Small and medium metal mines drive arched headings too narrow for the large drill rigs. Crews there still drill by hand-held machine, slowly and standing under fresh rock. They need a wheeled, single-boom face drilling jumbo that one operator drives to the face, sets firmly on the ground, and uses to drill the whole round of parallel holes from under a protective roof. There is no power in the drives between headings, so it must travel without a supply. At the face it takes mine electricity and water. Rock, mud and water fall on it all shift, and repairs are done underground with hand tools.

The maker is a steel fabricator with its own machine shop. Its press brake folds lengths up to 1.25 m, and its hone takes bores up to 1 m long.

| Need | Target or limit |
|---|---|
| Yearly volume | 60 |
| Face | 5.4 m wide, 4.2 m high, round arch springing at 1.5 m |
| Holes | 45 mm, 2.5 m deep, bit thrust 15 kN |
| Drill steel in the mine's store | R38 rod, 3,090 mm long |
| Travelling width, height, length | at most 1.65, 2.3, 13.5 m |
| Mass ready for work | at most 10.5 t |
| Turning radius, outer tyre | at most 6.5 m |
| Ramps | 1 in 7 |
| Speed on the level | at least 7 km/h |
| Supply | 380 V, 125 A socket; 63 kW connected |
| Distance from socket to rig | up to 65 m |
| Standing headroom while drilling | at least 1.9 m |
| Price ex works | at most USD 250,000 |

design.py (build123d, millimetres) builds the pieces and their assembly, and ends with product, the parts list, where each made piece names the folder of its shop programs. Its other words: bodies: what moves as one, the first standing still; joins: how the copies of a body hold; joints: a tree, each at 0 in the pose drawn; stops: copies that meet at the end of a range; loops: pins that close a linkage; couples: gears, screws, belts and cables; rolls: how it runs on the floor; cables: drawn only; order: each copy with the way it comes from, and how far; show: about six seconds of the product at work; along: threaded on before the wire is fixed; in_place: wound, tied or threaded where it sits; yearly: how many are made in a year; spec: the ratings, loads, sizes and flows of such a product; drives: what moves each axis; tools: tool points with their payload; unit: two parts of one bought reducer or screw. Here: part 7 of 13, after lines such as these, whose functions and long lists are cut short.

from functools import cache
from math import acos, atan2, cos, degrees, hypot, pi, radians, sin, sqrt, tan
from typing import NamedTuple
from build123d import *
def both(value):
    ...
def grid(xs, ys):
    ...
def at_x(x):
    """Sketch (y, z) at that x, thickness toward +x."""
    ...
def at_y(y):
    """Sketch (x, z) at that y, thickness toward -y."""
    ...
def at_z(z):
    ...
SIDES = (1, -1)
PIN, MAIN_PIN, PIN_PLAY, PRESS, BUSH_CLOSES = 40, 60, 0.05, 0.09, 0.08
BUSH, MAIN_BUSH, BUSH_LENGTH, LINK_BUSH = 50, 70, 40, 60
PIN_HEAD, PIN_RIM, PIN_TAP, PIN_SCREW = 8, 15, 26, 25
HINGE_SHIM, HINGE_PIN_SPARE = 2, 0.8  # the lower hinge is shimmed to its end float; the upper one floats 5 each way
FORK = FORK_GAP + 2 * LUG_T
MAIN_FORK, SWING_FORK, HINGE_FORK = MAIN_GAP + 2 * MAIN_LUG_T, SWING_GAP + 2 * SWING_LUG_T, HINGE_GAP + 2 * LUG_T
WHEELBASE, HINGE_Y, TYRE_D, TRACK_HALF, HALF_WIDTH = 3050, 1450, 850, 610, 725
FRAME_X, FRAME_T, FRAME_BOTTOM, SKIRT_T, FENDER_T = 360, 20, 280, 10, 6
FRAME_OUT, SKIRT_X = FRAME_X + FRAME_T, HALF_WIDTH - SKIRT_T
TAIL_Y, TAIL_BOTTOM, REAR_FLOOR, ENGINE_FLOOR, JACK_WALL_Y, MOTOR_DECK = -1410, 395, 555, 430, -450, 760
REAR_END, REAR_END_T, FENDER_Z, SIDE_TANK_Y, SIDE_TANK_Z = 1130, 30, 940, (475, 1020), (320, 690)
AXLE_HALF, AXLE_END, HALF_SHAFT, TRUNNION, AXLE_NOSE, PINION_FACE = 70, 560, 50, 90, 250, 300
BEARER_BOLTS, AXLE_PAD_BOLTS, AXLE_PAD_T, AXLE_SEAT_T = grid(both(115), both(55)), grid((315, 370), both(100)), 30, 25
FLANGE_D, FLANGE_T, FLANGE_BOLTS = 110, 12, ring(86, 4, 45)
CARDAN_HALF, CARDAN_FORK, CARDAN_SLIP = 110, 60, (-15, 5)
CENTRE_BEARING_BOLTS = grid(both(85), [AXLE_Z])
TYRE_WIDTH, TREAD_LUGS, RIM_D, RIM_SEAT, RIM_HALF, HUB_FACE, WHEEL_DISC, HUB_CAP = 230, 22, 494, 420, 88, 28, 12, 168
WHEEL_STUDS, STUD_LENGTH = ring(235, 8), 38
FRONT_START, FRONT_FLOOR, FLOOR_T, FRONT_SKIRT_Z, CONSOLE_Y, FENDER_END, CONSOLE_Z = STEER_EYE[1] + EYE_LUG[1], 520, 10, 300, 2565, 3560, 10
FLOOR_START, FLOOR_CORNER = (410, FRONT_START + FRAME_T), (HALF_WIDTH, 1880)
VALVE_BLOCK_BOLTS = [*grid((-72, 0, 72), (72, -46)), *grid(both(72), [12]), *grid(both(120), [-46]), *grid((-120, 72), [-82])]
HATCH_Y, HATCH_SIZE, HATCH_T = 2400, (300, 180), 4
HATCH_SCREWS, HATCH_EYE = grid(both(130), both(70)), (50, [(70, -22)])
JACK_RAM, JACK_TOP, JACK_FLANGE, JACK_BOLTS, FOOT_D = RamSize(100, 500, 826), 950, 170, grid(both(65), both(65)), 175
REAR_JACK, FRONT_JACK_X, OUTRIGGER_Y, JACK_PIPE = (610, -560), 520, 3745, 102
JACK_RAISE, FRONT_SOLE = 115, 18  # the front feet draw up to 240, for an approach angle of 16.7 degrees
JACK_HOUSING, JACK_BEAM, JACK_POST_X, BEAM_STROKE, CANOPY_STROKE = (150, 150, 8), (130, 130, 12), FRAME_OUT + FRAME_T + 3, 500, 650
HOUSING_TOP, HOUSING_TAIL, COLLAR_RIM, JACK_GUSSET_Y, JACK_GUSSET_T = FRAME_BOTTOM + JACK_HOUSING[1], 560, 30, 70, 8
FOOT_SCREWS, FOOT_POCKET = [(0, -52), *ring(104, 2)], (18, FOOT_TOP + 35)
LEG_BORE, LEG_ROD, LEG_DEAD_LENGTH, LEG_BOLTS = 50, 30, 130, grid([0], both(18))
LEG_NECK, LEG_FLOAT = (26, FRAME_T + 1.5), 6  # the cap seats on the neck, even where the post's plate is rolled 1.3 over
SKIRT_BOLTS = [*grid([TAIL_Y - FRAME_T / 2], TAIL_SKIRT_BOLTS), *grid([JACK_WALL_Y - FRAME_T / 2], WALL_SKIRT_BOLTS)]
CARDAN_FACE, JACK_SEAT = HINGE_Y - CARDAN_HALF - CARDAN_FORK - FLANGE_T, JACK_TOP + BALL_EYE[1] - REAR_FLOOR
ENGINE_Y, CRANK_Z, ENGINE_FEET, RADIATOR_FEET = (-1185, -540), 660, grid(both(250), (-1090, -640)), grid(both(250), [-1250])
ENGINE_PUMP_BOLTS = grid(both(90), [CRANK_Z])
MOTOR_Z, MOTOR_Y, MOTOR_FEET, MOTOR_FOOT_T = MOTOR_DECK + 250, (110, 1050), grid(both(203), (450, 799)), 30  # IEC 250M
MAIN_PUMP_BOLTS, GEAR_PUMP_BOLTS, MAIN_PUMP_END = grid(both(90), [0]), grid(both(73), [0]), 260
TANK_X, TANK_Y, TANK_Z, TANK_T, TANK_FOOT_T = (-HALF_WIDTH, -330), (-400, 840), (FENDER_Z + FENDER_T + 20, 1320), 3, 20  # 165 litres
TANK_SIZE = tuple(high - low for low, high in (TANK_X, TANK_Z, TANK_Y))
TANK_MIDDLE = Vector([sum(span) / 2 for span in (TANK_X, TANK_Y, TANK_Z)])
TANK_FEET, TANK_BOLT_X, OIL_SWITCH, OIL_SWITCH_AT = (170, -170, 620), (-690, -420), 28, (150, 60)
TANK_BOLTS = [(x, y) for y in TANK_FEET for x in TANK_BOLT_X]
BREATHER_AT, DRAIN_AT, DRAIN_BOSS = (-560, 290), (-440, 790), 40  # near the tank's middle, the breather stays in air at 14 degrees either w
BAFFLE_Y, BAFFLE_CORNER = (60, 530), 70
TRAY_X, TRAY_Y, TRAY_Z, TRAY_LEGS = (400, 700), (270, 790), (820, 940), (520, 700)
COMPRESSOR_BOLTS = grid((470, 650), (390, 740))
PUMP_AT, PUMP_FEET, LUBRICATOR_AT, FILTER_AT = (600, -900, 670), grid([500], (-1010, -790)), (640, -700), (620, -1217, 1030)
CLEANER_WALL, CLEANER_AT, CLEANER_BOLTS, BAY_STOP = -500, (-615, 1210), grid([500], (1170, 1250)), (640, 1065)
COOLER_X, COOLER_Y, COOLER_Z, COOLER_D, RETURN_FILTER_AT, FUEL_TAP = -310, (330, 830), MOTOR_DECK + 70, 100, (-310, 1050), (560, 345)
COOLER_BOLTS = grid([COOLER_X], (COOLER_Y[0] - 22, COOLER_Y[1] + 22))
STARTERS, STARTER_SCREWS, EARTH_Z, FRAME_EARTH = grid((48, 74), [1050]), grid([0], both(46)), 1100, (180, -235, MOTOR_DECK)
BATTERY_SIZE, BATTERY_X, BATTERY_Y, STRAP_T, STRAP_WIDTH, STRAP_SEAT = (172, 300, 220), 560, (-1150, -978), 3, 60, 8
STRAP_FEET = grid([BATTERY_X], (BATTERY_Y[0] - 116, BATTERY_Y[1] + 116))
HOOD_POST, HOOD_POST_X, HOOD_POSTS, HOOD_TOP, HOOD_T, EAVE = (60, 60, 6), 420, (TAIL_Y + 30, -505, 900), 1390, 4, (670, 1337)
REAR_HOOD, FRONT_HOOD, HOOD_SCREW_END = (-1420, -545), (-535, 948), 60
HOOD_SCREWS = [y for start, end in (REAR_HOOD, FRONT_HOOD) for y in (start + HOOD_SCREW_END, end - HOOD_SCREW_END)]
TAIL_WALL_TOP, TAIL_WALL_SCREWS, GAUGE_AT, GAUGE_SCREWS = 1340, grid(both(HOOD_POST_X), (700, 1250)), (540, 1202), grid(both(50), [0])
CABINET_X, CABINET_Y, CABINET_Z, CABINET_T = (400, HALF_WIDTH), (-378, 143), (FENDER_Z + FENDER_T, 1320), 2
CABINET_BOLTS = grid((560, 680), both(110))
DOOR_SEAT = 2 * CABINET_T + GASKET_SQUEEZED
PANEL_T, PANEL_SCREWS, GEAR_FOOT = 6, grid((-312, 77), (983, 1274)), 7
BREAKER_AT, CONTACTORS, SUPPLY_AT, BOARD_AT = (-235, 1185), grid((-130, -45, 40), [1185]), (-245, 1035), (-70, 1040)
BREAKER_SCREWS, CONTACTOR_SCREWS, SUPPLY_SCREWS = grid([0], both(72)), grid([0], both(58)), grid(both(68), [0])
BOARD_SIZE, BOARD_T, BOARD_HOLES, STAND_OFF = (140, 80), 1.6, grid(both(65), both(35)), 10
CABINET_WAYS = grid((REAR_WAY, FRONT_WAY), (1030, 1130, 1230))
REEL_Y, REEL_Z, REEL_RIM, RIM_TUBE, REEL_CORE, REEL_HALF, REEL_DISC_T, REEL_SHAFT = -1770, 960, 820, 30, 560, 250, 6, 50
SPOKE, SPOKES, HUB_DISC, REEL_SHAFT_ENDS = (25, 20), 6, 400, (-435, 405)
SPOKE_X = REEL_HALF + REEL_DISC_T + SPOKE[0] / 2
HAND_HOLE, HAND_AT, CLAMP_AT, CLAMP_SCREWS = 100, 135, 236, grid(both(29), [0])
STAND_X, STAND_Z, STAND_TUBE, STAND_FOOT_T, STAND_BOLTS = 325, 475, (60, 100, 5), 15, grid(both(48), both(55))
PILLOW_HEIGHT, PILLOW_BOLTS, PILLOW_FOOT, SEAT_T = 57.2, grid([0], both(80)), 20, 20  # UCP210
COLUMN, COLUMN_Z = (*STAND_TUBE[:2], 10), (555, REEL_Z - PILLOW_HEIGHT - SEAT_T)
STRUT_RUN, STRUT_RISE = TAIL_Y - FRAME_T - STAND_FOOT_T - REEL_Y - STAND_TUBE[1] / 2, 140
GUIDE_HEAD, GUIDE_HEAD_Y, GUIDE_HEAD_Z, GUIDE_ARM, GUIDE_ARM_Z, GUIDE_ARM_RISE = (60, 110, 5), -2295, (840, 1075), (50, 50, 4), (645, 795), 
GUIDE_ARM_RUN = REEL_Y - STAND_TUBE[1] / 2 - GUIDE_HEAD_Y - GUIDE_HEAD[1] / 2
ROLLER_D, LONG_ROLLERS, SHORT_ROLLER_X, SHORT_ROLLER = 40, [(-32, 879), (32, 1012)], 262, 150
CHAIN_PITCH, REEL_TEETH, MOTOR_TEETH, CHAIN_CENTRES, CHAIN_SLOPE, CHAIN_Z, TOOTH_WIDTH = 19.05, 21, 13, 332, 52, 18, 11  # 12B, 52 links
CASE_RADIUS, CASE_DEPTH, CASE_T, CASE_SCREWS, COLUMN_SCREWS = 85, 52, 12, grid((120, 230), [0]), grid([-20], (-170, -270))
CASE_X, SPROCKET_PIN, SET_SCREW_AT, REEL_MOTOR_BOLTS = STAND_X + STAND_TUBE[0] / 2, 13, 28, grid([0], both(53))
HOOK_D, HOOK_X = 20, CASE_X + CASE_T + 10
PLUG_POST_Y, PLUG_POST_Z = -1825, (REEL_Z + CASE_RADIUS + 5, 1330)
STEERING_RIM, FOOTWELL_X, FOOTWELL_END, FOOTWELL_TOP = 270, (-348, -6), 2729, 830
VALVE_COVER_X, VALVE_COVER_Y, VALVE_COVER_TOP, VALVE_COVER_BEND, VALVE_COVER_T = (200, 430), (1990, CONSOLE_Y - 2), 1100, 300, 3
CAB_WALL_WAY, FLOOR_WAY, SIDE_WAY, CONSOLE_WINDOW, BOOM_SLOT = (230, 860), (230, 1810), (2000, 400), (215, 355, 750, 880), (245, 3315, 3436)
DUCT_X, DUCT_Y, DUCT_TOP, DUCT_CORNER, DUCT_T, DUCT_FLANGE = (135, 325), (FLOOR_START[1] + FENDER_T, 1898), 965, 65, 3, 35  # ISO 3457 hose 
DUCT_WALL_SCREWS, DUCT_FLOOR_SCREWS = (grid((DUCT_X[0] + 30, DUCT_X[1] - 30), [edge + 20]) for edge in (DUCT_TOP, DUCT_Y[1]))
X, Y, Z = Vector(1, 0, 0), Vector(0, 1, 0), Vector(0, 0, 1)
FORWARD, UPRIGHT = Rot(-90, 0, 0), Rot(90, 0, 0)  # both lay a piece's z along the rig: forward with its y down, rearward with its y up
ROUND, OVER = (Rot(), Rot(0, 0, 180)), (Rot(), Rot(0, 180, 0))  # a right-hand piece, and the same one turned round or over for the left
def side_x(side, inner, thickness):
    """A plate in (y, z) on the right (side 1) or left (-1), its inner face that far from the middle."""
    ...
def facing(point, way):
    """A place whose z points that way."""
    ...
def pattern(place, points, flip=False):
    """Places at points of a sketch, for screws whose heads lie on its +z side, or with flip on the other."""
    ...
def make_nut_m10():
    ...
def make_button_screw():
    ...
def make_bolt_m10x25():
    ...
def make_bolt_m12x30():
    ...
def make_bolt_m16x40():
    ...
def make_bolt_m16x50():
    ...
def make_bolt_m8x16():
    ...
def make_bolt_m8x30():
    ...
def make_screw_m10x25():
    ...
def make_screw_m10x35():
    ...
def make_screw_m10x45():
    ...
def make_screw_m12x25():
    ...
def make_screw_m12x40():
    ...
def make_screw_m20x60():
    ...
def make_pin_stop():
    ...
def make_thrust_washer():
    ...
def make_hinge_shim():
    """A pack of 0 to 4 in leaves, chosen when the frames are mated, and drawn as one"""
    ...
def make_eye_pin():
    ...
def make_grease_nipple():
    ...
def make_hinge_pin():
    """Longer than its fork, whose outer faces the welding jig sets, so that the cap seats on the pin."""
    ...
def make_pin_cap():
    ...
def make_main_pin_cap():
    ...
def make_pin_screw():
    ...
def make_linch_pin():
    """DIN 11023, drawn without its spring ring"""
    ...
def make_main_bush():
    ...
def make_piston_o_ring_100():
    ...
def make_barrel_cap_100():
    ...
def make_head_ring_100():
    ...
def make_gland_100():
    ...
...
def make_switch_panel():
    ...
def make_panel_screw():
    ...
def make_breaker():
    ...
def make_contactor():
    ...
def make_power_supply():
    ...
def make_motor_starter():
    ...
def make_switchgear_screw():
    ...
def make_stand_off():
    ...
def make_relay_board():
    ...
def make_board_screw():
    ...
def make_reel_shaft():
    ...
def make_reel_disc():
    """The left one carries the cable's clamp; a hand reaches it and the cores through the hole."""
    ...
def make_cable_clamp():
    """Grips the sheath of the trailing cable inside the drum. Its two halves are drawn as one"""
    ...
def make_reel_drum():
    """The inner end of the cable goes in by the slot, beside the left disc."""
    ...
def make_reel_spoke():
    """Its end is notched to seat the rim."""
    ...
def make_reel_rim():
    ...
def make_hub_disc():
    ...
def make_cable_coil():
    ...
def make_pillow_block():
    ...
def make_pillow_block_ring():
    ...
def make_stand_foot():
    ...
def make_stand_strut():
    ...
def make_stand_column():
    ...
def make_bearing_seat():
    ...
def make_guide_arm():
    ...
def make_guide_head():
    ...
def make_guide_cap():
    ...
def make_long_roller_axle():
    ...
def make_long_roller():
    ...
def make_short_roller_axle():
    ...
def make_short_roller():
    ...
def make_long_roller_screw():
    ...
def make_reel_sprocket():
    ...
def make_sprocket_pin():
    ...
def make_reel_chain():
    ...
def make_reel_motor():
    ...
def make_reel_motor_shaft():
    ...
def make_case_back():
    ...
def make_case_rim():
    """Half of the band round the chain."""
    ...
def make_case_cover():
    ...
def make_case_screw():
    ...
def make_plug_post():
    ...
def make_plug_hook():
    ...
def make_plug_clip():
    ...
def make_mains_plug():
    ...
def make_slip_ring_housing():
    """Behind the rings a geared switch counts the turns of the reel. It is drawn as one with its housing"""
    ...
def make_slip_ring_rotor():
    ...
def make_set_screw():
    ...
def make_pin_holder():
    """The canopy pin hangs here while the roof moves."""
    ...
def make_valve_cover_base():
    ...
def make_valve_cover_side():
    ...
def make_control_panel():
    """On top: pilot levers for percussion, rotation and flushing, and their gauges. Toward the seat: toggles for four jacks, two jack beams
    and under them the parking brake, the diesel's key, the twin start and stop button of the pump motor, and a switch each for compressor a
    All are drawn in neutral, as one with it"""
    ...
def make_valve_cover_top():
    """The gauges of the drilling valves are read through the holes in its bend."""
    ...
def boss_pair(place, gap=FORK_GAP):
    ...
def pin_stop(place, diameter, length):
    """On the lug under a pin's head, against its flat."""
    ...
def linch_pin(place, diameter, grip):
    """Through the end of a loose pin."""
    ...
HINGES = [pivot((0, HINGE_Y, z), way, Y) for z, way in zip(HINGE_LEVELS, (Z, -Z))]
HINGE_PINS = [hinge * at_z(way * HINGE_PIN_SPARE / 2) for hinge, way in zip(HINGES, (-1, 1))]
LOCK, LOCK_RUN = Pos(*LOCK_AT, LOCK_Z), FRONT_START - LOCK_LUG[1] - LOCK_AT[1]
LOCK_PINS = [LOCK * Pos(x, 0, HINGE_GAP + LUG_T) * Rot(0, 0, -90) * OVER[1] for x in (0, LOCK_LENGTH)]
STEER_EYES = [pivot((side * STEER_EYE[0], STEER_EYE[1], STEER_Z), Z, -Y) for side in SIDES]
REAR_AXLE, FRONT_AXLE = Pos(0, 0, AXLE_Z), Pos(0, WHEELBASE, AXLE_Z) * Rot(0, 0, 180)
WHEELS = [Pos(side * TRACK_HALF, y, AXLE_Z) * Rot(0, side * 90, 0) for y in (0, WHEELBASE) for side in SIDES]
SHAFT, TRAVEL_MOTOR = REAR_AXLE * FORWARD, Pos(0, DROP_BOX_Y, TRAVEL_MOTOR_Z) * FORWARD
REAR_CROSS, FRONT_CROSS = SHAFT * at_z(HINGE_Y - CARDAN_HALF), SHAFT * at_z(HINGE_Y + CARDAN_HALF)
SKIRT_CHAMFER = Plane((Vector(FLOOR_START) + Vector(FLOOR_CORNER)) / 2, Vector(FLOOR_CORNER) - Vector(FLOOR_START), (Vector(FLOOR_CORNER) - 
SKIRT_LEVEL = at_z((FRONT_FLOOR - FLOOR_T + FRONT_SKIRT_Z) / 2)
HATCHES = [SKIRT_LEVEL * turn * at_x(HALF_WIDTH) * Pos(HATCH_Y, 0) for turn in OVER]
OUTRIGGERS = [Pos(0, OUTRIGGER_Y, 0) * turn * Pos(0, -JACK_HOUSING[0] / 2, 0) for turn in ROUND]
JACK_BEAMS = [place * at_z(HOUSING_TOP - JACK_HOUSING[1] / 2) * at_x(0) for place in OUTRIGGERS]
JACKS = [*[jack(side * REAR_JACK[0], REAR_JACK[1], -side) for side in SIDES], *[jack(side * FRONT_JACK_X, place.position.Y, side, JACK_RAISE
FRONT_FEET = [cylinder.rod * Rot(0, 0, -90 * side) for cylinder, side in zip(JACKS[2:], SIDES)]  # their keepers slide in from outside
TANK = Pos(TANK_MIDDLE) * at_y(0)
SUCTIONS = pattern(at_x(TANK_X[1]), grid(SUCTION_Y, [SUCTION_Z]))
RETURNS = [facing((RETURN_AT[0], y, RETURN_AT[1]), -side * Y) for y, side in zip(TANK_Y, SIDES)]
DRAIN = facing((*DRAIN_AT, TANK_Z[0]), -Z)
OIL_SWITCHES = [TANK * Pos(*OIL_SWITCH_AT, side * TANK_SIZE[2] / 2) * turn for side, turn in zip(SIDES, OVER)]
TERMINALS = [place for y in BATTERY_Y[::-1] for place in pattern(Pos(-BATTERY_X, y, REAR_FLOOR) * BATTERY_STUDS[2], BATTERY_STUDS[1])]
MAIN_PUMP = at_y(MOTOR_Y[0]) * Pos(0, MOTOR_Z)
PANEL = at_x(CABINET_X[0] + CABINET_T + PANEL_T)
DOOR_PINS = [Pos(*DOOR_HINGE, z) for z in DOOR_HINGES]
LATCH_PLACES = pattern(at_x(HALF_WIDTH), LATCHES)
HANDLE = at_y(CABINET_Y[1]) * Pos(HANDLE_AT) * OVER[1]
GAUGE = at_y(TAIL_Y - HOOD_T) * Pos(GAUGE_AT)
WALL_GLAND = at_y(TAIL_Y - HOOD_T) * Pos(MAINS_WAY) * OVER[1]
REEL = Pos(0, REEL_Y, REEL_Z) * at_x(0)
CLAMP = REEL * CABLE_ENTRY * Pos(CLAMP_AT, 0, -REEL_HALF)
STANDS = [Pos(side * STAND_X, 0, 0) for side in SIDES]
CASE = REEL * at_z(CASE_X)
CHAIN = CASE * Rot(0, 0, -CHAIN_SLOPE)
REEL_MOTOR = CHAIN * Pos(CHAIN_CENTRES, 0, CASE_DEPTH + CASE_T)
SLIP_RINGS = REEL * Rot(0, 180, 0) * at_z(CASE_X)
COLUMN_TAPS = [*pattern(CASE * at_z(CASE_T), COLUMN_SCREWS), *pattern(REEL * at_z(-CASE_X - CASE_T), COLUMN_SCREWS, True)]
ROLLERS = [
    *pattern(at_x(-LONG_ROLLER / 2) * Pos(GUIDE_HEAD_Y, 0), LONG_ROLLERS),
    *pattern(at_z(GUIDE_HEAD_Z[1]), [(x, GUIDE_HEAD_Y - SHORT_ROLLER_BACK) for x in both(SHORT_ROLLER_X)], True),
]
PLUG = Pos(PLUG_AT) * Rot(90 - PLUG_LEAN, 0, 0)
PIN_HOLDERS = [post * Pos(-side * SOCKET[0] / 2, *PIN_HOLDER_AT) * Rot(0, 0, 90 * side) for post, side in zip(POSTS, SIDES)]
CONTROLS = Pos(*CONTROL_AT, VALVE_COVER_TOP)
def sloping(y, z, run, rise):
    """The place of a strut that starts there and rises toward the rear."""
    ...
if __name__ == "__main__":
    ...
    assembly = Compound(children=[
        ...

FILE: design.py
        at_x(FOOTWELL_X[0]) * make_footwell(),  # Footwell-1
        *[at_x(x) * make_footwell_side() for x in (FOOTWELL_X[0] - FENDER_T, FOOTWELL_X[1])],  # Footwell side
        *[place * make_pin_holder() for place in PIN_HOLDERS],  # Pin holder
        *[at_x(side * (HALF_WIDTH - FENDER_T + FRAME_OUT) / 2) * make_front_fender() for side in SIDES],  # Front fender
        *[at_y(FENDER_END - FENDER_T / 2) * turn * make_mudguard() for turn in OVER],  # Mudguard
        *[side_x(side, HALF_WIDTH - FENDER_T, FENDER_T) * make_front_fender_side() for side in SIDES],  # Front fender side
        *[place * make_main_bush() for place in HINGES],  # Main bush

        SHAFT * at_z(2 * HINGE_Y - CARDAN_FACE) * make_front_shaft(),  # Front shaft-1
        SHAFT * at_z(FLOOR_START[1]) * make_centre_bearing(),  # Centre bearing-1
        *[place * make_bolt_m12x30() for place in pattern(at_y(FLOOR_START[1] + 14), CENTRE_BEARING_BOLTS, True)],  # Bolt M12x30
        FRONT_AXLE * make_front_axle(),  # Front axle-1
        FRONT_AXLE * FORWARD * make_axle_pinion(),  # Axle pinion-2
        WHEELS[2] * make_wheel_hub(),  # Wheel hub-3
        WHEELS[3] * make_wheel_hub(),  # Wheel hub-4
        *[place * make_bolt_m16x50() for turn in ROUND for place in pattern(FRONT_AXLE * turn * at_z(AXLE_HALF - AXLE_PAD_T), AXLE_PAD_BOLTS, True)],  # Bolt M16x50
        *[place * make_bolt_m10x25() for place in pattern(SHAFT * at_z(WHEELBASE - PINION_FACE - FLANGE_T), FLANGE_BOLTS, True)],  # Bolt M10x25
        SKIRT_LEVEL * SKIRT_CHAMFER * at_z(-SKIRT_T) * make_tramming_valve_block(),  # Tramming valve block-1
        *[place * make_bolt_m8x30() for place in pattern(SKIRT_LEVEL * SKIRT_CHAMFER, VALVE_BLOCK_BOLTS)],  # Bolt M8x30
        *[place * make_hatch() for place in HATCHES],  # Hatch
        *[place * make_bolt_m8x16() for hatch in HATCHES for place in pattern(hatch * at_z(HATCH_T), HATCH_SCREWS)],  # Bolt M8x16
        # Hinge and cardan shaft
        *[place * make_hinge_shim() for place in boss_pair(HINGES[0], BUSH_LENGTH)],  # Hinge shim
        *[place * make_thrust_washer() for place in boss_pair(HINGES[0], BUSH_LENGTH + 2 * HINGE_SHIM)],  # Thrust washer
        HINGE_PINS[0] * make_hinge_pin(),  # Hinge pin-1
        pin_stop(HINGES[0], MAIN_PIN, HINGE_FORK) * make_pin_stop(),  # Pin stop-3
        HINGE_PINS[0] * at_z(-(HINGE_FORK + HINGE_PIN_SPARE) / 2 - PIN_HEAD) * OVER[1] * make_grease_nipple(),  # Grease nipple-3
        HINGE_PINS[0] * at_z((HINGE_FORK + HINGE_PIN_SPARE) / 2) * make_main_pin_cap(),  # Main pin cap-1
        HINGE_PINS[0] * at_z((HINGE_FORK + HINGE_PIN_SPARE) / 2 + PIN_HEAD) * make_pin_screw(),  # Pin screw-3
        HINGE_PINS[1] * make_hinge_pin(),  # Hinge pin-2
        pin_stop(HINGES[1], MAIN_PIN, HINGE_FORK) * make_pin_stop(),  # Pin stop-4
        HINGE_PINS[1] * at_z(-(HINGE_FORK + HINGE_PIN_SPARE) / 2 - PIN_HEAD) * OVER[1] * make_grease_nipple(),  # Grease nipple-4
        HINGE_PINS[1] * at_z((HINGE_FORK + HINGE_PIN_SPARE) / 2) * make_main_pin_cap(),  # Main pin cap-2
        HINGE_PINS[1] * at_z((HINGE_FORK + HINGE_PIN_SPARE) / 2 + PIN_HEAD) * make_pin_screw(),  # Pin screw-4
        STEER_EYES[0] * make_eye_pin(),  # Eye pin-3
        pin_stop(STEER_EYES[0], PIN, FORK) * make_pin_stop(),  # Pin stop-5
        STEER_EYES[0] * at_z(-FORK / 2 - PIN_HEAD) * OVER[1] * make_grease_nipple(),  # Grease nipple-5
        STEER_EYES[0] * at_z(FORK / 2) * make_pin_cap(),  # Pin cap-3
        STEER_EYES[0] * at_z(FORK / 2 + PIN_HEAD) * make_pin_screw(),  # Pin screw-5
        STEER_EYES[1] * make_eye_pin(),  # Eye pin-4
        pin_stop(STEER_EYES[1], PIN, FORK) * make_pin_stop(),  # Pin stop-6
        STEER_EYES[1] * at_z(-FORK / 2 - PIN_HEAD) * OVER[1] * make_grease_nipple(),  # Grease nipple-6
        STEER_EYES[1] * at_z(FORK / 2) * make_pin_cap(),  # Pin cap-4
        STEER_EYES[1] * at_z(FORK / 2 + PIN_HEAD) * make_pin_screw(),  # Pin screw-6
        LOCK * make_lock_bar(),  # Lock bar-1
        *[place * make_lock_pin() for place in LOCK_PINS],  # Lock pin
        *[linch_pin(place, PIN, HINGE_FORK) * make_linch_pin() for place in LOCK_PINS],  # Linch pin
        REAR_CROSS * Rot(180, 0, 0) * make_cardan_yoke(),  # Cardan yoke-1
        REAR_CROSS * make_cardan_cross(),  # Cardan cross-1
        REAR_CROSS * Rot(0, 0, 90) * make_cardan_sleeve(),  # Cardan sleeve-1
        FRONT_CROSS * Rot(180, 0, 90) * make_cardan_stub(),  # Cardan stub-1
        FRONT_CROSS * make_cardan_cross(),  # Cardan cross-2
        FRONT_CROSS * make_cardan_yoke(),  # Cardan yoke-2
        *[place * make_bolt_m10x25() for place in pattern(REAR_CROSS * at_z(-CARDAN_FORK), FLANGE_BOLTS)],  # Bolt M10x25
        *[place * make_bolt_m10x25() for place in pattern(FRONT_CROSS * at_z(CARDAN_FORK), FLANGE_BOLTS, True)],  # Bolt M10x25
        # Jack beams and jacks
        JACK_BEAMS[0] * at_z(-HOUSING_TAIL) * make_beam_cylinder(),  # Beam cylinder-1
        JACK_BEAMS[0] * at_z(JACK_POST_X) * make_beam_cylinder_rod(),  # Beam cylinder rod-1
        *[JACK_BEAMS[0] * place * make_screw_m10x35() for place in pattern(at_z(-HOUSING_TAIL - FRAME_T), LEG_BOLTS, True)],  # Screw M10x35
        OUTRIGGERS[0] * at_x(JACK_POST_X) * make_jack_post(),  # Jack post-1
        JACK_BEAMS[0] * make_jack_beam(),  # Jack beam-1
        OUTRIGGERS[0] * Pos(FRONT_JACK_X, 0, REAR_FLOOR - FRAME_T) * make_jack_shelf(),  # Jack shelf-1
        *[OUTRIGGERS[0] * at_y(side * JACK_GUSSET_Y + JACK_GUSSET_T / 2) * make_jack_gusset() for side in SIDES],  # Jack gusset
        JACK_BEAMS[0] * at_z(JACK_POST_X + LEG_NECK[1]) * make_pin_cap(),  # Pin cap-5
        JACK_BEAMS[0] * at_z(JACK_POST_X + LEG_NECK[1] + PIN_HEAD) * make_pin_screw(),  # Pin screw-7
        JACK_BEAMS[1] * at_z(-HOUSING_TAIL) * make_beam_cylinder(),  # Beam cylinder-2
        JACK_BEAMS[1] * at_z(JACK_POST_X) * make_beam_cylinder_rod(),  # Beam cylinder rod-2
        *[JACK_BEAMS[1] * place * make_screw_m10x35() for place in pattern(at_z(-HOUSING_TAIL - FRAME_T), LEG_BOLTS, True)],  # Screw M10x35
        OUTRIGGERS[1] * at_x(JACK_POST_X) * make_jack_post(),  # Jack post-2
        JACK_BEAMS[1] * make_jack_beam(),  # Jack beam-2
        OUTRIGGERS[1] * Pos(FRONT_JACK_X, 0, REAR_FLOOR - FRAME_T) * make_jack_shelf(),  # Jack shelf-2
        *[OUTRIGGERS[1] * at_y(side * JACK_GUSSET_Y + JACK_GUSSET_T / 2) * make_jack_gusset() for side in SIDES],  # Jack gusset
        JACK_BEAMS[1] * at_z(JACK_POST_X + LEG_NECK[1]) * make_pin_cap(),  # Pin cap-6
        JACK_BEAMS[1] * at_z(JACK_POST_X + LEG_NECK[1] + PIN_HEAD) * make_pin_screw(),  # Pin screw-8
        JACKS[0].barrel * make_jack_barrel(),  # Jack barrel-1
        JACKS[0].barrel * at_z(JACK_SEAT - FRAME_T) * make_jack_flange(),  # Jack flange-1
        JACKS[0].barrel * make_barrel_cap_100(),  # Barrel cap 100-1
        JACKS[0].head * make_head_ring_100(),  # Head ring 100-1
        *[JACKS[0].barrel * place * make_bolt_m16x40() for place in pattern(at_z(JACK_SEAT - FRAME_T), JACK_BOLTS, True)],  # Bolt M16x40
        JACKS[0].cap_port * make_holding_valve(),  # Holding valve-1
        JACKS[0].rod * make_jack_rod(),  # Jack rod-1
        JACKS[0].rod * make_jack_ball(),  # Jack ball-1
        JACKS[0].rod * make_jack_foot(),  # Jack foot-1
        JACKS[0].rod * make_foot_keeper(),  # Foot keeper-1
        *[JACKS[0].rod * place * make_screw_m10x45() for place in pattern(at_z(FOOT_POCKET[1]), FOOT_SCREWS)],  # Screw M10x45
        JACKS[0].head * make_gland_100(),  # Gland 100-1
        JACKS[0].head * make_gland_ring_100(),  # Gland ring 100-1
        JACKS[0].head * make_rod_seal_100(),  # Rod seal 100-1
        JACKS[0].head * make_wiper_100(),  # Wiper 100-1
        JACKS[0].piston * make_piston_o_ring_100(),  # Piston O-ring 100-1
        JACKS[0].piston * make_piston_100(),  # Piston 100-1
        JACKS[0].piston * make_piston_seal_100(),  # Piston seal 100-1
        JACKS[0].piston * Rot(180, 0, 0) * make_screw_m20x60(),  # Screw M20x60-3
        JACKS[1].barrel * make_jack_barrel(),  # Jack barrel-2
        JACKS[1].barrel * at_z(JACK_SEAT - FRAME_T) * make_jack_flange(),  # Jack flange-2
        JACKS[1].barrel * make_barrel_cap_100(),  # Barrel cap 100-2
        JACKS[1].head * make_head_ring_100(),  # Head ring 100-2
        *[JACKS[1].barrel * place * make_bolt_m16x40() for place in pattern(at_z(JACK_SEAT - FRAME_T), JACK_BOLTS, True)],  # Bolt M16x40
        JACKS[1].cap_port * make_holding_valve(),  # Holding valve-2
        JACKS[1].rod * make_jack_rod(),  # Jack rod-2
        JACKS[1].rod * make_jack_ball(),  # Jack ball-2
        JACKS[1].rod * make_jack_foot(),  # Jack foot-2
        JACKS[1].rod * make_foot_keeper(),  # Foot keeper-2
        *[JACKS[1].rod * place * make_screw_m10x45() for place in pattern(at_z(FOOT_POCKET[1]), FOOT_SCREWS)],  # Screw M10x45
        JACKS[1].head * make_gland_100(),  # Gland 100-2
        JACKS[1].head * make_gland_ring_100(),  # Gland ring 100-2
        JACKS[1].head * make_rod_seal_100(),  # Rod seal 100-2
        JACKS[1].head * make_wiper_100(),  # Wiper 100-2
        JACKS[1].piston * make_piston_o_ring_100(),  # Piston O-ring 100-2
        JACKS[1].piston * make_piston_100(),  # Piston 100-2
        JACKS[1].piston * make_piston_seal_100(),  # Piston seal 100-2
        JACKS[1].piston * Rot(180, 0, 0) * make_screw_m20x60(),  # Screw M20x60-4
        JACKS[2].barrel * make_jack_barrel(),  # Jack barrel-3
        JACKS[2].barrel * at_z(JACK_SEAT + JACK_RAISE - FRAME_T) * make_jack_flange(),  # Jack flange-3
        JACKS[2].barrel * make_barrel_cap_100(),  # Barrel cap 100-3
        JACKS[2].head * make_head_ring_100(),  # Head ring 100-3
        *[JACKS[2].barrel * place * make_bolt_m16x40() for place in pattern(at_z(JACK_SEAT + JACK_RAISE - FRAME_T), JACK_BOLTS, True)],  # Bolt M16x40
        JACKS[2].cap_port * make_holding_valve(),  # Holding valve-3
        JACKS[2].rod * make_jack_rod(),  # Jack rod-3
        JACKS[2].rod * make_jack_ball(),  # Jack ball-3
        FRONT_FEET[0] * make_front_jack_foot(),  # Front jack foot-1
        FRONT_FEET[0] * make_foot_keeper(),  # Foot keeper-3
        *[FRONT_FEET[0] * place * make_screw_m10x45() for place in pattern(at_z(FOOT_POCKET[1]), FOOT_SCREWS)],  # Screw M10x45
        JACKS[2].head * make_gland_100(),  # Gland 100-3
        JACKS[2].head * make_gland_ring_100(),  # Gland ring 100-3
        JACKS[2].head * make_rod_seal_100(),  # Rod seal 100-3
        JACKS[2].head * make_wiper_100(),  # Wiper 100-3
        JACKS[2].piston * make_piston_o_ring_100(),  # Piston O-ring 100-3
        JACKS[2].piston * make_piston_100(),  # Piston 100-3
        JACKS[2].piston * make_piston_seal_100(),  # Piston seal 100-3
        JACKS[2].piston * Rot(180, 0, 0) * make_screw_m20x60(),  # Screw M20x60-5
        JACKS[3].barrel * make_jack_barrel(),  # Jack barrel-4
        JACKS[3].barrel * at_z(JACK_SEAT + JACK_RAISE - FRAME_T) * make_jack_flange(),  # Jack flange-4
        JACKS[3].barrel * make_barrel_cap_100(),  # Barrel cap 100-4
        JACKS[3].head * make_head_ring_100(),  # Head ring 100-4
        *[JACKS[3].barrel * place * make_bolt_m16x40() for place in pattern(at_z(JACK_SEAT + JACK_RAISE - FRAME_T), JACK_BOLTS, True)],  # Bolt M16x40
        JACKS[3].cap_port * make_holding_valve(),  # Holding valve-4
        JACKS[3].rod * make_jack_rod(),  # Jack rod-4
        JACKS[3].rod * make_jack_ball(),  # Jack ball-4
        FRONT_FEET[1] * make_front_jack_foot(),  # Front jack foot-2
        FRONT_FEET[1] * make_foot_keeper(),  # Foot keeper-4
        *[FRONT_FEET[1] * place * make_screw_m10x45() for place in pattern(at_z(FOOT_POCKET[1]), FOOT_SCREWS)],  # Screw M10x45
        JACKS[3].head * make_gland_100(),  # Gland 100-4
        JACKS[3].head * make_gland_ring_100(),  # Gland ring 100-4
        JACKS[3].head * make_rod_seal_100(),  # Rod seal 100-4
        JACKS[3].head * make_wiper_100(),  # Wiper 100-4
        JACKS[3].piston * make_piston_o_ring_100(),  # Piston O-ring 100-4
        JACKS[3].piston * make_piston_100(),  # Piston 100-4
        JACKS[3].piston * make_piston_seal_100(),  # Piston seal 100-4
        JACKS[3].piston * Rot(180, 0, 0) * make_screw_m20x60(),  # Screw M20x60-6
        # Power bay
        make_engine(),  # Engine-1
        at_y(ENGINE_Y[1]) * Pos(0, CRANK_Z) * Rot(180, 0, 0) * make_travel_pump(),  # Travel pump-1
        *[place * make_bolt_m16x50() for place in pattern(at_y(ENGINE_Y[1] + 20), ENGINE_PUMP_BOLTS, True)],  # Bolt M16x50
        make_radiator(),  # Radiator-1
        *[place * make_bolt_m12x30() for place in pattern(at_z(ENGINE_FLOOR - FLOOR_T), ENGINE_FEET + RADIATOR_FEET, True)],  # Bolt M12x30
        make_pump_motor(),  # Pump motor-1
        MAIN_PUMP * make_main_pump(),  # Main pump-1
        *[place * make_bolt_m16x50() for place in pattern(MAIN_PUMP * at_z(20), MAIN_PUMP_BOLTS)],  # Bolt M16x50
        MAIN_PUMP * at_z(MAIN_PUMP_END) * make_gear_pump(),  # Gear pump-1
        *[place * make_screw_m12x40() for place in pattern(MAIN_PUMP * at_z(MAIN_PUMP_END + 20), GEAR_PUMP_BOLTS)],  # Screw M12x40
        *[place * make_motor_bolt() for place in pattern(at_z(MOTOR_DECK + MOTOR_FOOT_T), MOTOR_FEET)],  # Motor bolt
        make_oil_cooler(),  # Oil cooler-1
        *[place * make_foot_bolt() for place in pattern(at_z(MOTOR_DECK + 15), COOLER_BOLTS)],  # Foot bolt
        Pos(*RETURN_FILTER_AT, MOTOR_DECK) * make_return_filter(),  # Return filter-1
        TANK * make_oil_tank_shell(),  # Oil tank shell-1
        TANK * ROUND[1] * make_oil_tank_floor(),  # Oil tank floor-1
        *[TANK * at_z(side * (TANK_SIZE[2] - TANK_T) / 2) * make_oil_tank_end() for side in SIDES],  # Oil tank end
        *[Pos(0, y - TANK_MIDDLE.Y, 0) * TANK * make_oil_tank_baffle() for y in BAFFLE_Y],  # Oil tank baffle
        *[Pos(0, y, TANK_Z[0] - TANK_FOOT_T) * make_oil_tank_foot() for y in TANK_FEET],  # Oil tank foot
        *[place * make_tank_stub() for place in [*SUCTIONS, *RETURNS]],  # Tank stub
        Pos(*BREATHER_AT, TANK_Z[1]) * make_filler_cap(),  # Filler cap-3
        DRAIN * make_drain_boss(),  # Drain boss-1
        *[place * make_oil_switch() for place in OIL_SWITCHES],  # Oil switch
        *[place * make_screw_m12x25() for place in pattern(at_z(FENDER_Z), TANK_BOLTS, True)],  # Screw M12x25
        make_compressor(),  # Compressor-1
        *[place * make_bolt_m10x25() for place in pattern(at_z(TRAY_Z[1] - FENDER_T), COMPRESSOR_BOLTS, True)],  # Bolt M10x25
        make_water_pump(),  # Water pump-1
        *[place * make_foot_bolt() for place in pattern(at_z(REAR_FLOOR + 15), PUMP_FEET)],  # Foot bolt
        Pos(*LUBRICATOR_AT, REAR_FLOOR) * make_lubricator(),  # Lubricator-1
        Pos(FILTER_AT) * Rot(180, 0, 0) * make_fuel_filter(),  # Fuel filter-1
        make_air_cleaner(),  # Air cleaner-1
        *[place * make_bolt_m8x16() for place in pattern(at_y(CLEANER_WALL + FENDER_T), CLEANER_BOLTS, True)],  # Bolt M8x16
        at_y(CLEANER_WALL) * Pos(BAY_STOP) * make_stop_button(),  # Stop button-1
        *[Pos(-BATTERY_X, y, REAR_FLOOR) * make_battery() for y in BATTERY_Y],  # Battery
        TERMINALS[0] * make_battery_fuse(),  # Battery fuse-1
        *[place * make_nut_m10() for place in TERMINALS[1:]],  # Nut M10
        Pos(0, 0, REAR_FLOOR) * at_x(-BATTERY_X) * make_battery_strap(),  # Battery strap-1
        *[place * make_bolt_m10x25() for place in pattern(at_z(REAR_FLOOR + STRAP_T), [(-x, y) for x, y in STRAP_FEET])],  # Bolt M10x25
        # Switch cabinet
        make_cabinet_shell(),  # Cabinet shell-1
        at_z(CABINET_Z[0]) * make_cabinet_floor(),  # Cabinet floor-1
        at_z(CABINET_Z[1] - CABINET_T) * make_cabinet_top(),  # Cabinet top-1
        at_x(HALF_WIDTH - DOOR_SEAT) * make_door_frame(),  # Door frame-1
        at_x(HALF_WIDTH - DOOR_SEAT + CABINET_T) * make_door_gasket(),  # Door gasket-1
        facing((620, CABINET_Y[0] + CABINET_T, EARTH_Z), Y) * make_earth_stud(),  # Earth stud-2
        *[place * make_cabinet_gland() for place in pattern(at_x(CABINET_X[0]), CABINET_WAYS)],  # Cabinet gland
        *[place * make_gland_nut() for place in pattern(at_x(CABINET_X[0] + CABINET_T), CABINET_WAYS)],  # Gland nut
        HANDLE * make_breaker_handle(),  # Breaker handle-1
        HANDLE * make_latch_nut(),  # Latch nut-1
        PANEL * at_z(-PANEL_T) * make_switch_panel(),  # Switch panel-1
        PANEL * Pos(BREAKER_AT) * make_breaker(),  # Breaker-1
        *[place * make_contactor() for place in pattern(PANEL, CONTACTORS)],  # Contactor
        PANEL * Pos(SUPPLY_AT) * make_power_supply(),  # Power supply-1
        *[place * make_motor_starter() for place in pattern(PANEL, STARTERS)],  # Motor starter
        *[place * make_switchgear_screw() for place in [*pattern(PANEL * Pos(*BREAKER_AT, GEAR_FOOT), BREAKER_SCREWS), *pattern(PANEL * Pos(*SUPPLY_AT, GEAR_FOOT), SUPPLY_SCREWS)]],  # Switchgear screw
        *[place * make_switchgear_screw() for spot in CONTACTORS for place in pattern(PANEL * Pos(*spot, GEAR_FOOT), CONTACTOR_SCREWS)],  # Switchgear screw
        *[place * make_switchgear_screw() for spot in STARTERS for place in pattern(PANEL * Pos(*spot, GEAR_FOOT), STARTER_SCREWS)],  # Switchgear screw
        *[place * make_stand_off() for place in pattern(PANEL * Pos(BOARD_AT), BOARD_HOLES)],  # Stand-off
        PANEL * Pos(*BOARD_AT, STAND_OFF) * make_relay_board(),  # Relay board-1
        *[place * make_board_screw() for place in pattern(PANEL * Pos(*BOARD_AT, STAND_OFF + BOARD_T), BOARD_HOLES)],  # Board screw
        *[place * make_panel_screw() for place in pattern(at_x(CABINET_X[0]), PANEL_SCREWS, True)],  # Panel screw
        *[place * make_panel_screw() for place in pattern(at_z(CABINET_Z[0] + CABINET_T), CABINET_BOLTS)],  # Panel screw
        at_x(HALF_WIDTH - CABINET_T) * make_cabinet_door(),  # Cabinet door-1
        facing((HALF_WIDTH - CABINET_T, -250, EARTH_Z), -X) * make_earth_stud(),  # Earth stud-3
        DOOR_PINS[0] * make_hinge_leaf(),  # Hinge leaf-1
        DOOR_PINS[0] * make_hinge_post(),  # Hinge post-1
        DOOR_PINS[1] * make_hinge_leaf(),  # Hinge leaf-2
        DOOR_PINS[1] * make_hinge_post(),  # Hinge post-2
        LATCH_PLACES[0] * make_latch_housing(),  # Latch housing-1
        LATCH_PLACES[0] * make_latch_knob(),  # Latch knob-1
        LATCH_PLACES[0] * make_latch_nut(),  # Latch nut-2
        LATCH_PLACES[0] * at_z(-DOOR_SEAT - 3) * make_latch_cam(),  # Latch cam-1
        LATCH_PLACES[0] * at_z(-DOOR_SEAT - 3) * OVER[1] * make_button_screw(),  # Button screw-1
        LATCH_PLACES[1] * make_latch_housing(),  # Latch housing-2
        LATCH_PLACES[1] * make_latch_knob(),  # Latch knob-2
        LATCH_PLACES[1] * make_latch_nut(),  # Latch nut-3
        LATCH_PLACES[1] * at_z(-DOOR_SEAT - 3) * make_latch_cam(),  # Latch cam-2
        LATCH_PLACES[1] * at_z(-DOOR_SEAT - 3) * OVER[1] * make_button_screw(),  # Button screw-2
        # Hood and skirts
        make_tail_wall(),  # Tail wall-1
        at_x(0) * make_radiator_guard(),  # Radiator guard-1
        WALL_GLAND * make_cabinet_gland(),  # Cabinet gland-7
        WALL_GLAND * at_z(HOOD_T) * make_gland_nut(),  # Gland nut-7
        GAUGE * make_gauge_panel(),  # Gauge panel-1
        GAUGE * Pos(0, -15, 15) * make_gauge_dial(),  # Gauge dial-1
        *[place * make_button_screw() for place in pattern(GAUGE * at_z(-HOOD_T), GAUGE_SCREWS, True)],  # Button screw
        *[place * make_button_screw() for place in pattern(at_y(TAIL_Y - HOOD_T), TAIL_WALL_SCREWS)],  # Button screw
        at_y(REAR_HOOD[1]) * make_rear_hood(),  # Rear hood-1
        at_y(FRONT_HOOD[1]) * make_filler_hood_half(),  # Filler hood half-1
        Pos(0, FRONT_HOOD[0], 0) * ROUND[1] * at_y(0) * make_front_hood_half(),  # Front hood half-1
        *[place * make_button_screw() for place in pattern(at_z(HOOD_TOP), grid(both(HOOD_POST_X), HOOD_SCREWS))],  # Button screw
        make_exhaust_pipe(),  # Exhaust pipe-1
        *[side_x(side, SKIRT_X, SKIRT_T) * make_rear_skirt() for side in SIDES],  # Rear skirt

        *[place * make_bolt_m10x25() for side in SIDES for place in pattern(at_x(side * HALF_WIDTH), SKIRT_BOLTS, side < 0)],  # Bolt M10x25
        # Wheels
        WHEELS[0] * make_wheel_rim(),  # Wheel rim-1
        WHEELS[0] * make_tyre(),  # Tyre-1
        *[WHEELS[0] * place * make_wheel_nut() for place in pattern(at_z(HUB_FACE + WHEEL_DISC), WHEEL_STUDS)],  # Wheel nut
        WHEELS[1] * make_wheel_rim(),  # Wheel rim-2
        WHEELS[1] * make_tyre(),  # Tyre-2
        *[WHEELS[1] * place * make_wheel_nut() for place in pattern(at_z(HUB_FACE + WHEEL_DISC), WHEEL_STUDS)],  # Wheel nut
        WHEELS[2] * make_wheel_rim(),  # Wheel rim-3
        WHEELS[2] * make_tyre(),  # Tyre-3
        *[WHEELS[2] * place * make_wheel_nut() for place in pattern(at_z(HUB_FACE + WHEEL_DISC), WHEEL_STUDS)],  # Wheel nut
        WHEELS[3] * make_wheel_rim(),  # Wheel rim-4
        WHEELS[3] * make_tyre(),  # Tyre-4
        *[WHEELS[3] * place * make_wheel_nut() for place in pattern(at_z(HUB_FACE + WHEEL_DISC), WHEEL_STUDS)],  # Wheel nut
        # Cable reel
        STANDS[0] * Pos(0, REEL_Y, 0) * make_stand_column(),  # Stand column-1
        STANDS[0] * Pos(0, REEL_Y, COLUMN_Z[1]) * make_bearing_seat(),  # Bearing seat-1
        STANDS[0] * sloping(TAIL_Y - FRAME_T - STAND_FOOT_T, STAND_Z, STRUT_RUN, STRUT_RISE) * make_stand_strut(),  # Stand strut-1
        STANDS[0] * at_y(TAIL_Y - FRAME_T) * Pos(0, STAND_Z) * make_stand_foot(),  # Stand foot-1
        *[STANDS[0] * sloping(REEL_Y - STAND_TUBE[1] / 2, z, GUIDE_ARM_RUN, GUIDE_ARM_RISE) * make_guide_arm() for z in GUIDE_ARM_Z],  # Guide arm
        STANDS[0] * Pos(0, GUIDE_HEAD_Y, 0) * make_guide_head(),  # Guide head-1
        STANDS[0] * Pos(0, GUIDE_HEAD_Y, GUIDE_HEAD_Z[1] + CASE_T / 2) * OVER[0] * make_guide_cap(),  # Guide cap-1
        *[STANDS[0] * place * make_bolt_m12x30() for place in pattern(at_y(TAIL_Y - FRAME_T - STAND_FOOT_T) * Pos(0, STAND_Z), STAND_BOLTS)],  # Bolt M12x30
        STANDS[1] * Pos(0, REEL_Y, 0) * make_stand_column(),  # Stand column-2
        STANDS[1] * Pos(0, REEL_Y, COLUMN_Z[1]) * make_bearing_seat(),  # Bearing seat-2
        STANDS[1] * sloping(TAIL_Y - FRAME_T - STAND_FOOT_T, STAND_Z, STRUT_RUN, STRUT_RISE) * make_stand_strut(),  # Stand strut-2
        STANDS[1] * at_y(TAIL_Y - FRAME_T) * Pos(0, STAND_Z) * make_stand_foot(),  # Stand foot-2
        *[STANDS[1] * sloping(REEL_Y - STAND_TUBE[1] / 2, z, GUIDE_ARM_RUN, GUIDE_ARM_RISE) * make_guide_arm() for z in GUIDE_ARM_Z],  # Guide arm
        STANDS[1] * Pos(0, GUIDE_HEAD_Y, 0) * make_guide_head(),  # Guide head-2
        STANDS[1] * Pos(0, GUIDE_HEAD_Y, GUIDE_HEAD_Z[1] + CASE_T / 2) * OVER[1] * make_guide_cap(),  # Guide cap-2
        *[STANDS[1] * place * make_bolt_m12x30() for place in pattern(at_y(TAIL_Y - FRAME_T - STAND_FOOT_T) * Pos(0, STAND_Z), STAND_BOLTS)],  # Bolt M12x30
        REEL * make_reel_shaft(),  # Reel shaft-1
        REEL * at_z(REEL_HALF) * make_reel_disc(),  # Reel disc-1
        REEL * at_z(-REEL_HALF) * make_reel_drum(),  # Reel drum-1
        REEL * at_z(-REEL_HALF - REEL_DISC_T) * make_reel_disc(),  # Reel disc-2
        REEL * at_z(SPOKE_X) * make_reel_rim(),  # Reel rim-1
        *[REEL * at_z(SPOKE_X) * Rot(0, 0, 360 * k / SPOKES) * Rot(0, 90, 0) * make_reel_spoke() for k in range(SPOKES)],  # Reel spoke
        REEL * at_z(-SPOKE_X) * make_reel_rim(),  # Reel rim-2
        *[REEL * at_z(-SPOKE_X) * Rot(0, 0, 360 * k / SPOKES) * Rot(0, 90, 0) * make_reel_spoke() for k in range(SPOKES)],  # Reel spoke
        REEL * at_z(SPOKE_X + SPOKE[0] / 2) * make_hub_disc(),  # Hub disc-1
        CLAMP * make_cable_clamp(),  # Cable clamp-1
        *[place * make_screw_m10x45() for place in pattern(CLAMP * at_z(-REEL_DISC_T), CLAMP_SCREWS, True)],  # Screw M10x45
        REEL * at_z(SIDES[0] * STAND_X) * make_pillow_block_ring(),  # Pillow block ring-1
        STANDS[0] * Pos(0, REEL_Y, REEL_Z) * make_pillow_block(),  # Pillow block-1
        REEL * at_z(SIDES[1] * STAND_X) * make_pillow_block_ring(),  # Pillow block ring-2
        STANDS[1] * Pos(0, REEL_Y, REEL_Z) * make_pillow_block(),  # Pillow block-2
        *[place * make_bolt_m16x40() for stand in STANDS for place in pattern(stand * Pos(0, REEL_Y, REEL_Z - PILLOW_HEIGHT + PILLOW_FOOT), PILLOW_BOLTS)],  # Bolt M16x40
        SLIP_RINGS * make_slip_ring_housing(),  # Slip ring housing-1
        SLIP_RINGS * make_slip_ring_rotor(),  # Slip ring rotor-1
        SLIP_RINGS * at_y(-REEL_SHAFT / 2) * Pos(0, SET_SCREW_AT) * make_set_screw(),  # Set screw-1
        CASE * make_case_back(),  # Case back-1
        Pos(HOOK_X, PLUG_POST_Y, 0) * make_plug_post(),  # Plug post-1
        make_plug_hook(),  # Plug hook-1
        make_plug_clip(),  # Plug clip-1
        *[place * make_screw_m10x25() for place in COLUMN_TAPS],  # Screw M10x25
        CASE * at_z(CHAIN_Z) * make_reel_sprocket(),  # Reel sprocket-1
        CASE * at_z(CHAIN_Z + 22) * at_y(0) * make_sprocket_pin(),  # Sprocket pin-1
        CHAIN * at_z(CHAIN_Z) * make_reel_chain(),  # Reel chain-1
        CHAIN * at_z(CASE_DEPTH) * make_case_cover(),  # Case cover-1
        *[CHAIN * Pos(CHAIN_CENTRES / 2, 0, CASE_T) * turn * make_case_rim() for turn in ROUND],  # Case rim
        REEL_MOTOR * make_reel_motor(),  # Reel motor-1
        REEL_MOTOR * make_reel_motor_shaft(),  # Reel motor shaft-1
        *[place * make_screw_m12x25() for place in pattern(REEL_MOTOR * at_z(14), REEL_MOTOR_BOLTS)],  # Screw M12x25
        *[place * make_case_screw() for place in pattern(CHAIN * at_z(CASE_DEPTH + CASE_T), CASE_SCREWS)],  # Case screw
        ROLLERS[0] * make_long_roller_axle(),  # Long roller axle-1
        ROLLERS[0] * make_long_roller(),  # Long roller-1
        ROLLERS[1] * make_long_roller_axle(),  # Long roller axle-2
        ROLLERS[1] * make_long_roller(),  # Long roller-2
        ROLLERS[2] * make_short_roller_axle(),  # Short roller axle-1
        ROLLERS[2] * make_short_roller(),  # Short roller-1
        ROLLERS[3] * make_short_roller_axle(),  # Short roller axle-2
        ROLLERS[3] * make_short_roller(),  # Short roller-2
        *[place * make_long_roller_screw() for side in SIDES for place in pattern(at_x(side * (STAND_X + GUIDE_HEAD[0] / 2)) * Pos(GUIDE_HEAD_Y, 0), LONG_ROLLERS, side < 0)],  # Long roller screw
        *[roller * Rot(180, 0, 0) * at_z(CASE_T) * make_screw_m10x25() for roller in ROLLERS[2:]],  # Screw M10x25
        REEL * make_cable_coil(),  # Cable coil-1
        PLUG * make_mains_plug(),  # Mains plug-1
        # Cab
        at_y(FLOOR_START[1]) * Pos(CAB_WALL_WAY) * OVER[1] * make_hose_grommet(),  # Hose grommet-1
        at_x(DUCT_X[0] + DUCT_T) * make_hose_duct(),  # Hose duct-1
        *[at_x(x) * make_hose_duct_side() for x in (DUCT_X[0], DUCT_X[1] - DUCT_T)],  # Hose duct side
        *[place * make_button_screw() for place in pattern(at_y(DUCT_Y[0] + DUCT_T), DUCT_WALL_SCREWS, True) + pattern(at_z(FRONT_FLOOR + DUCT_T), DUCT_FLOOR_SCREWS)],  # Button screw
        at_z(FRONT_FLOOR) * make_valve_cover_base(),  # Valve cover base-1
        *[at_x(x) * make_valve_cover_side() for x in (VALVE_COVER_X[0], VALVE_COVER_X[1] - VALVE_COVER_T)],  # Valve cover side
        at_x(VALVE_COVER_X[0] + VALVE_COVER_T) * make_valve_cover_top(),  # Valve cover top-1
        CONTROLS * make_control_panel(),  # Control panel-1
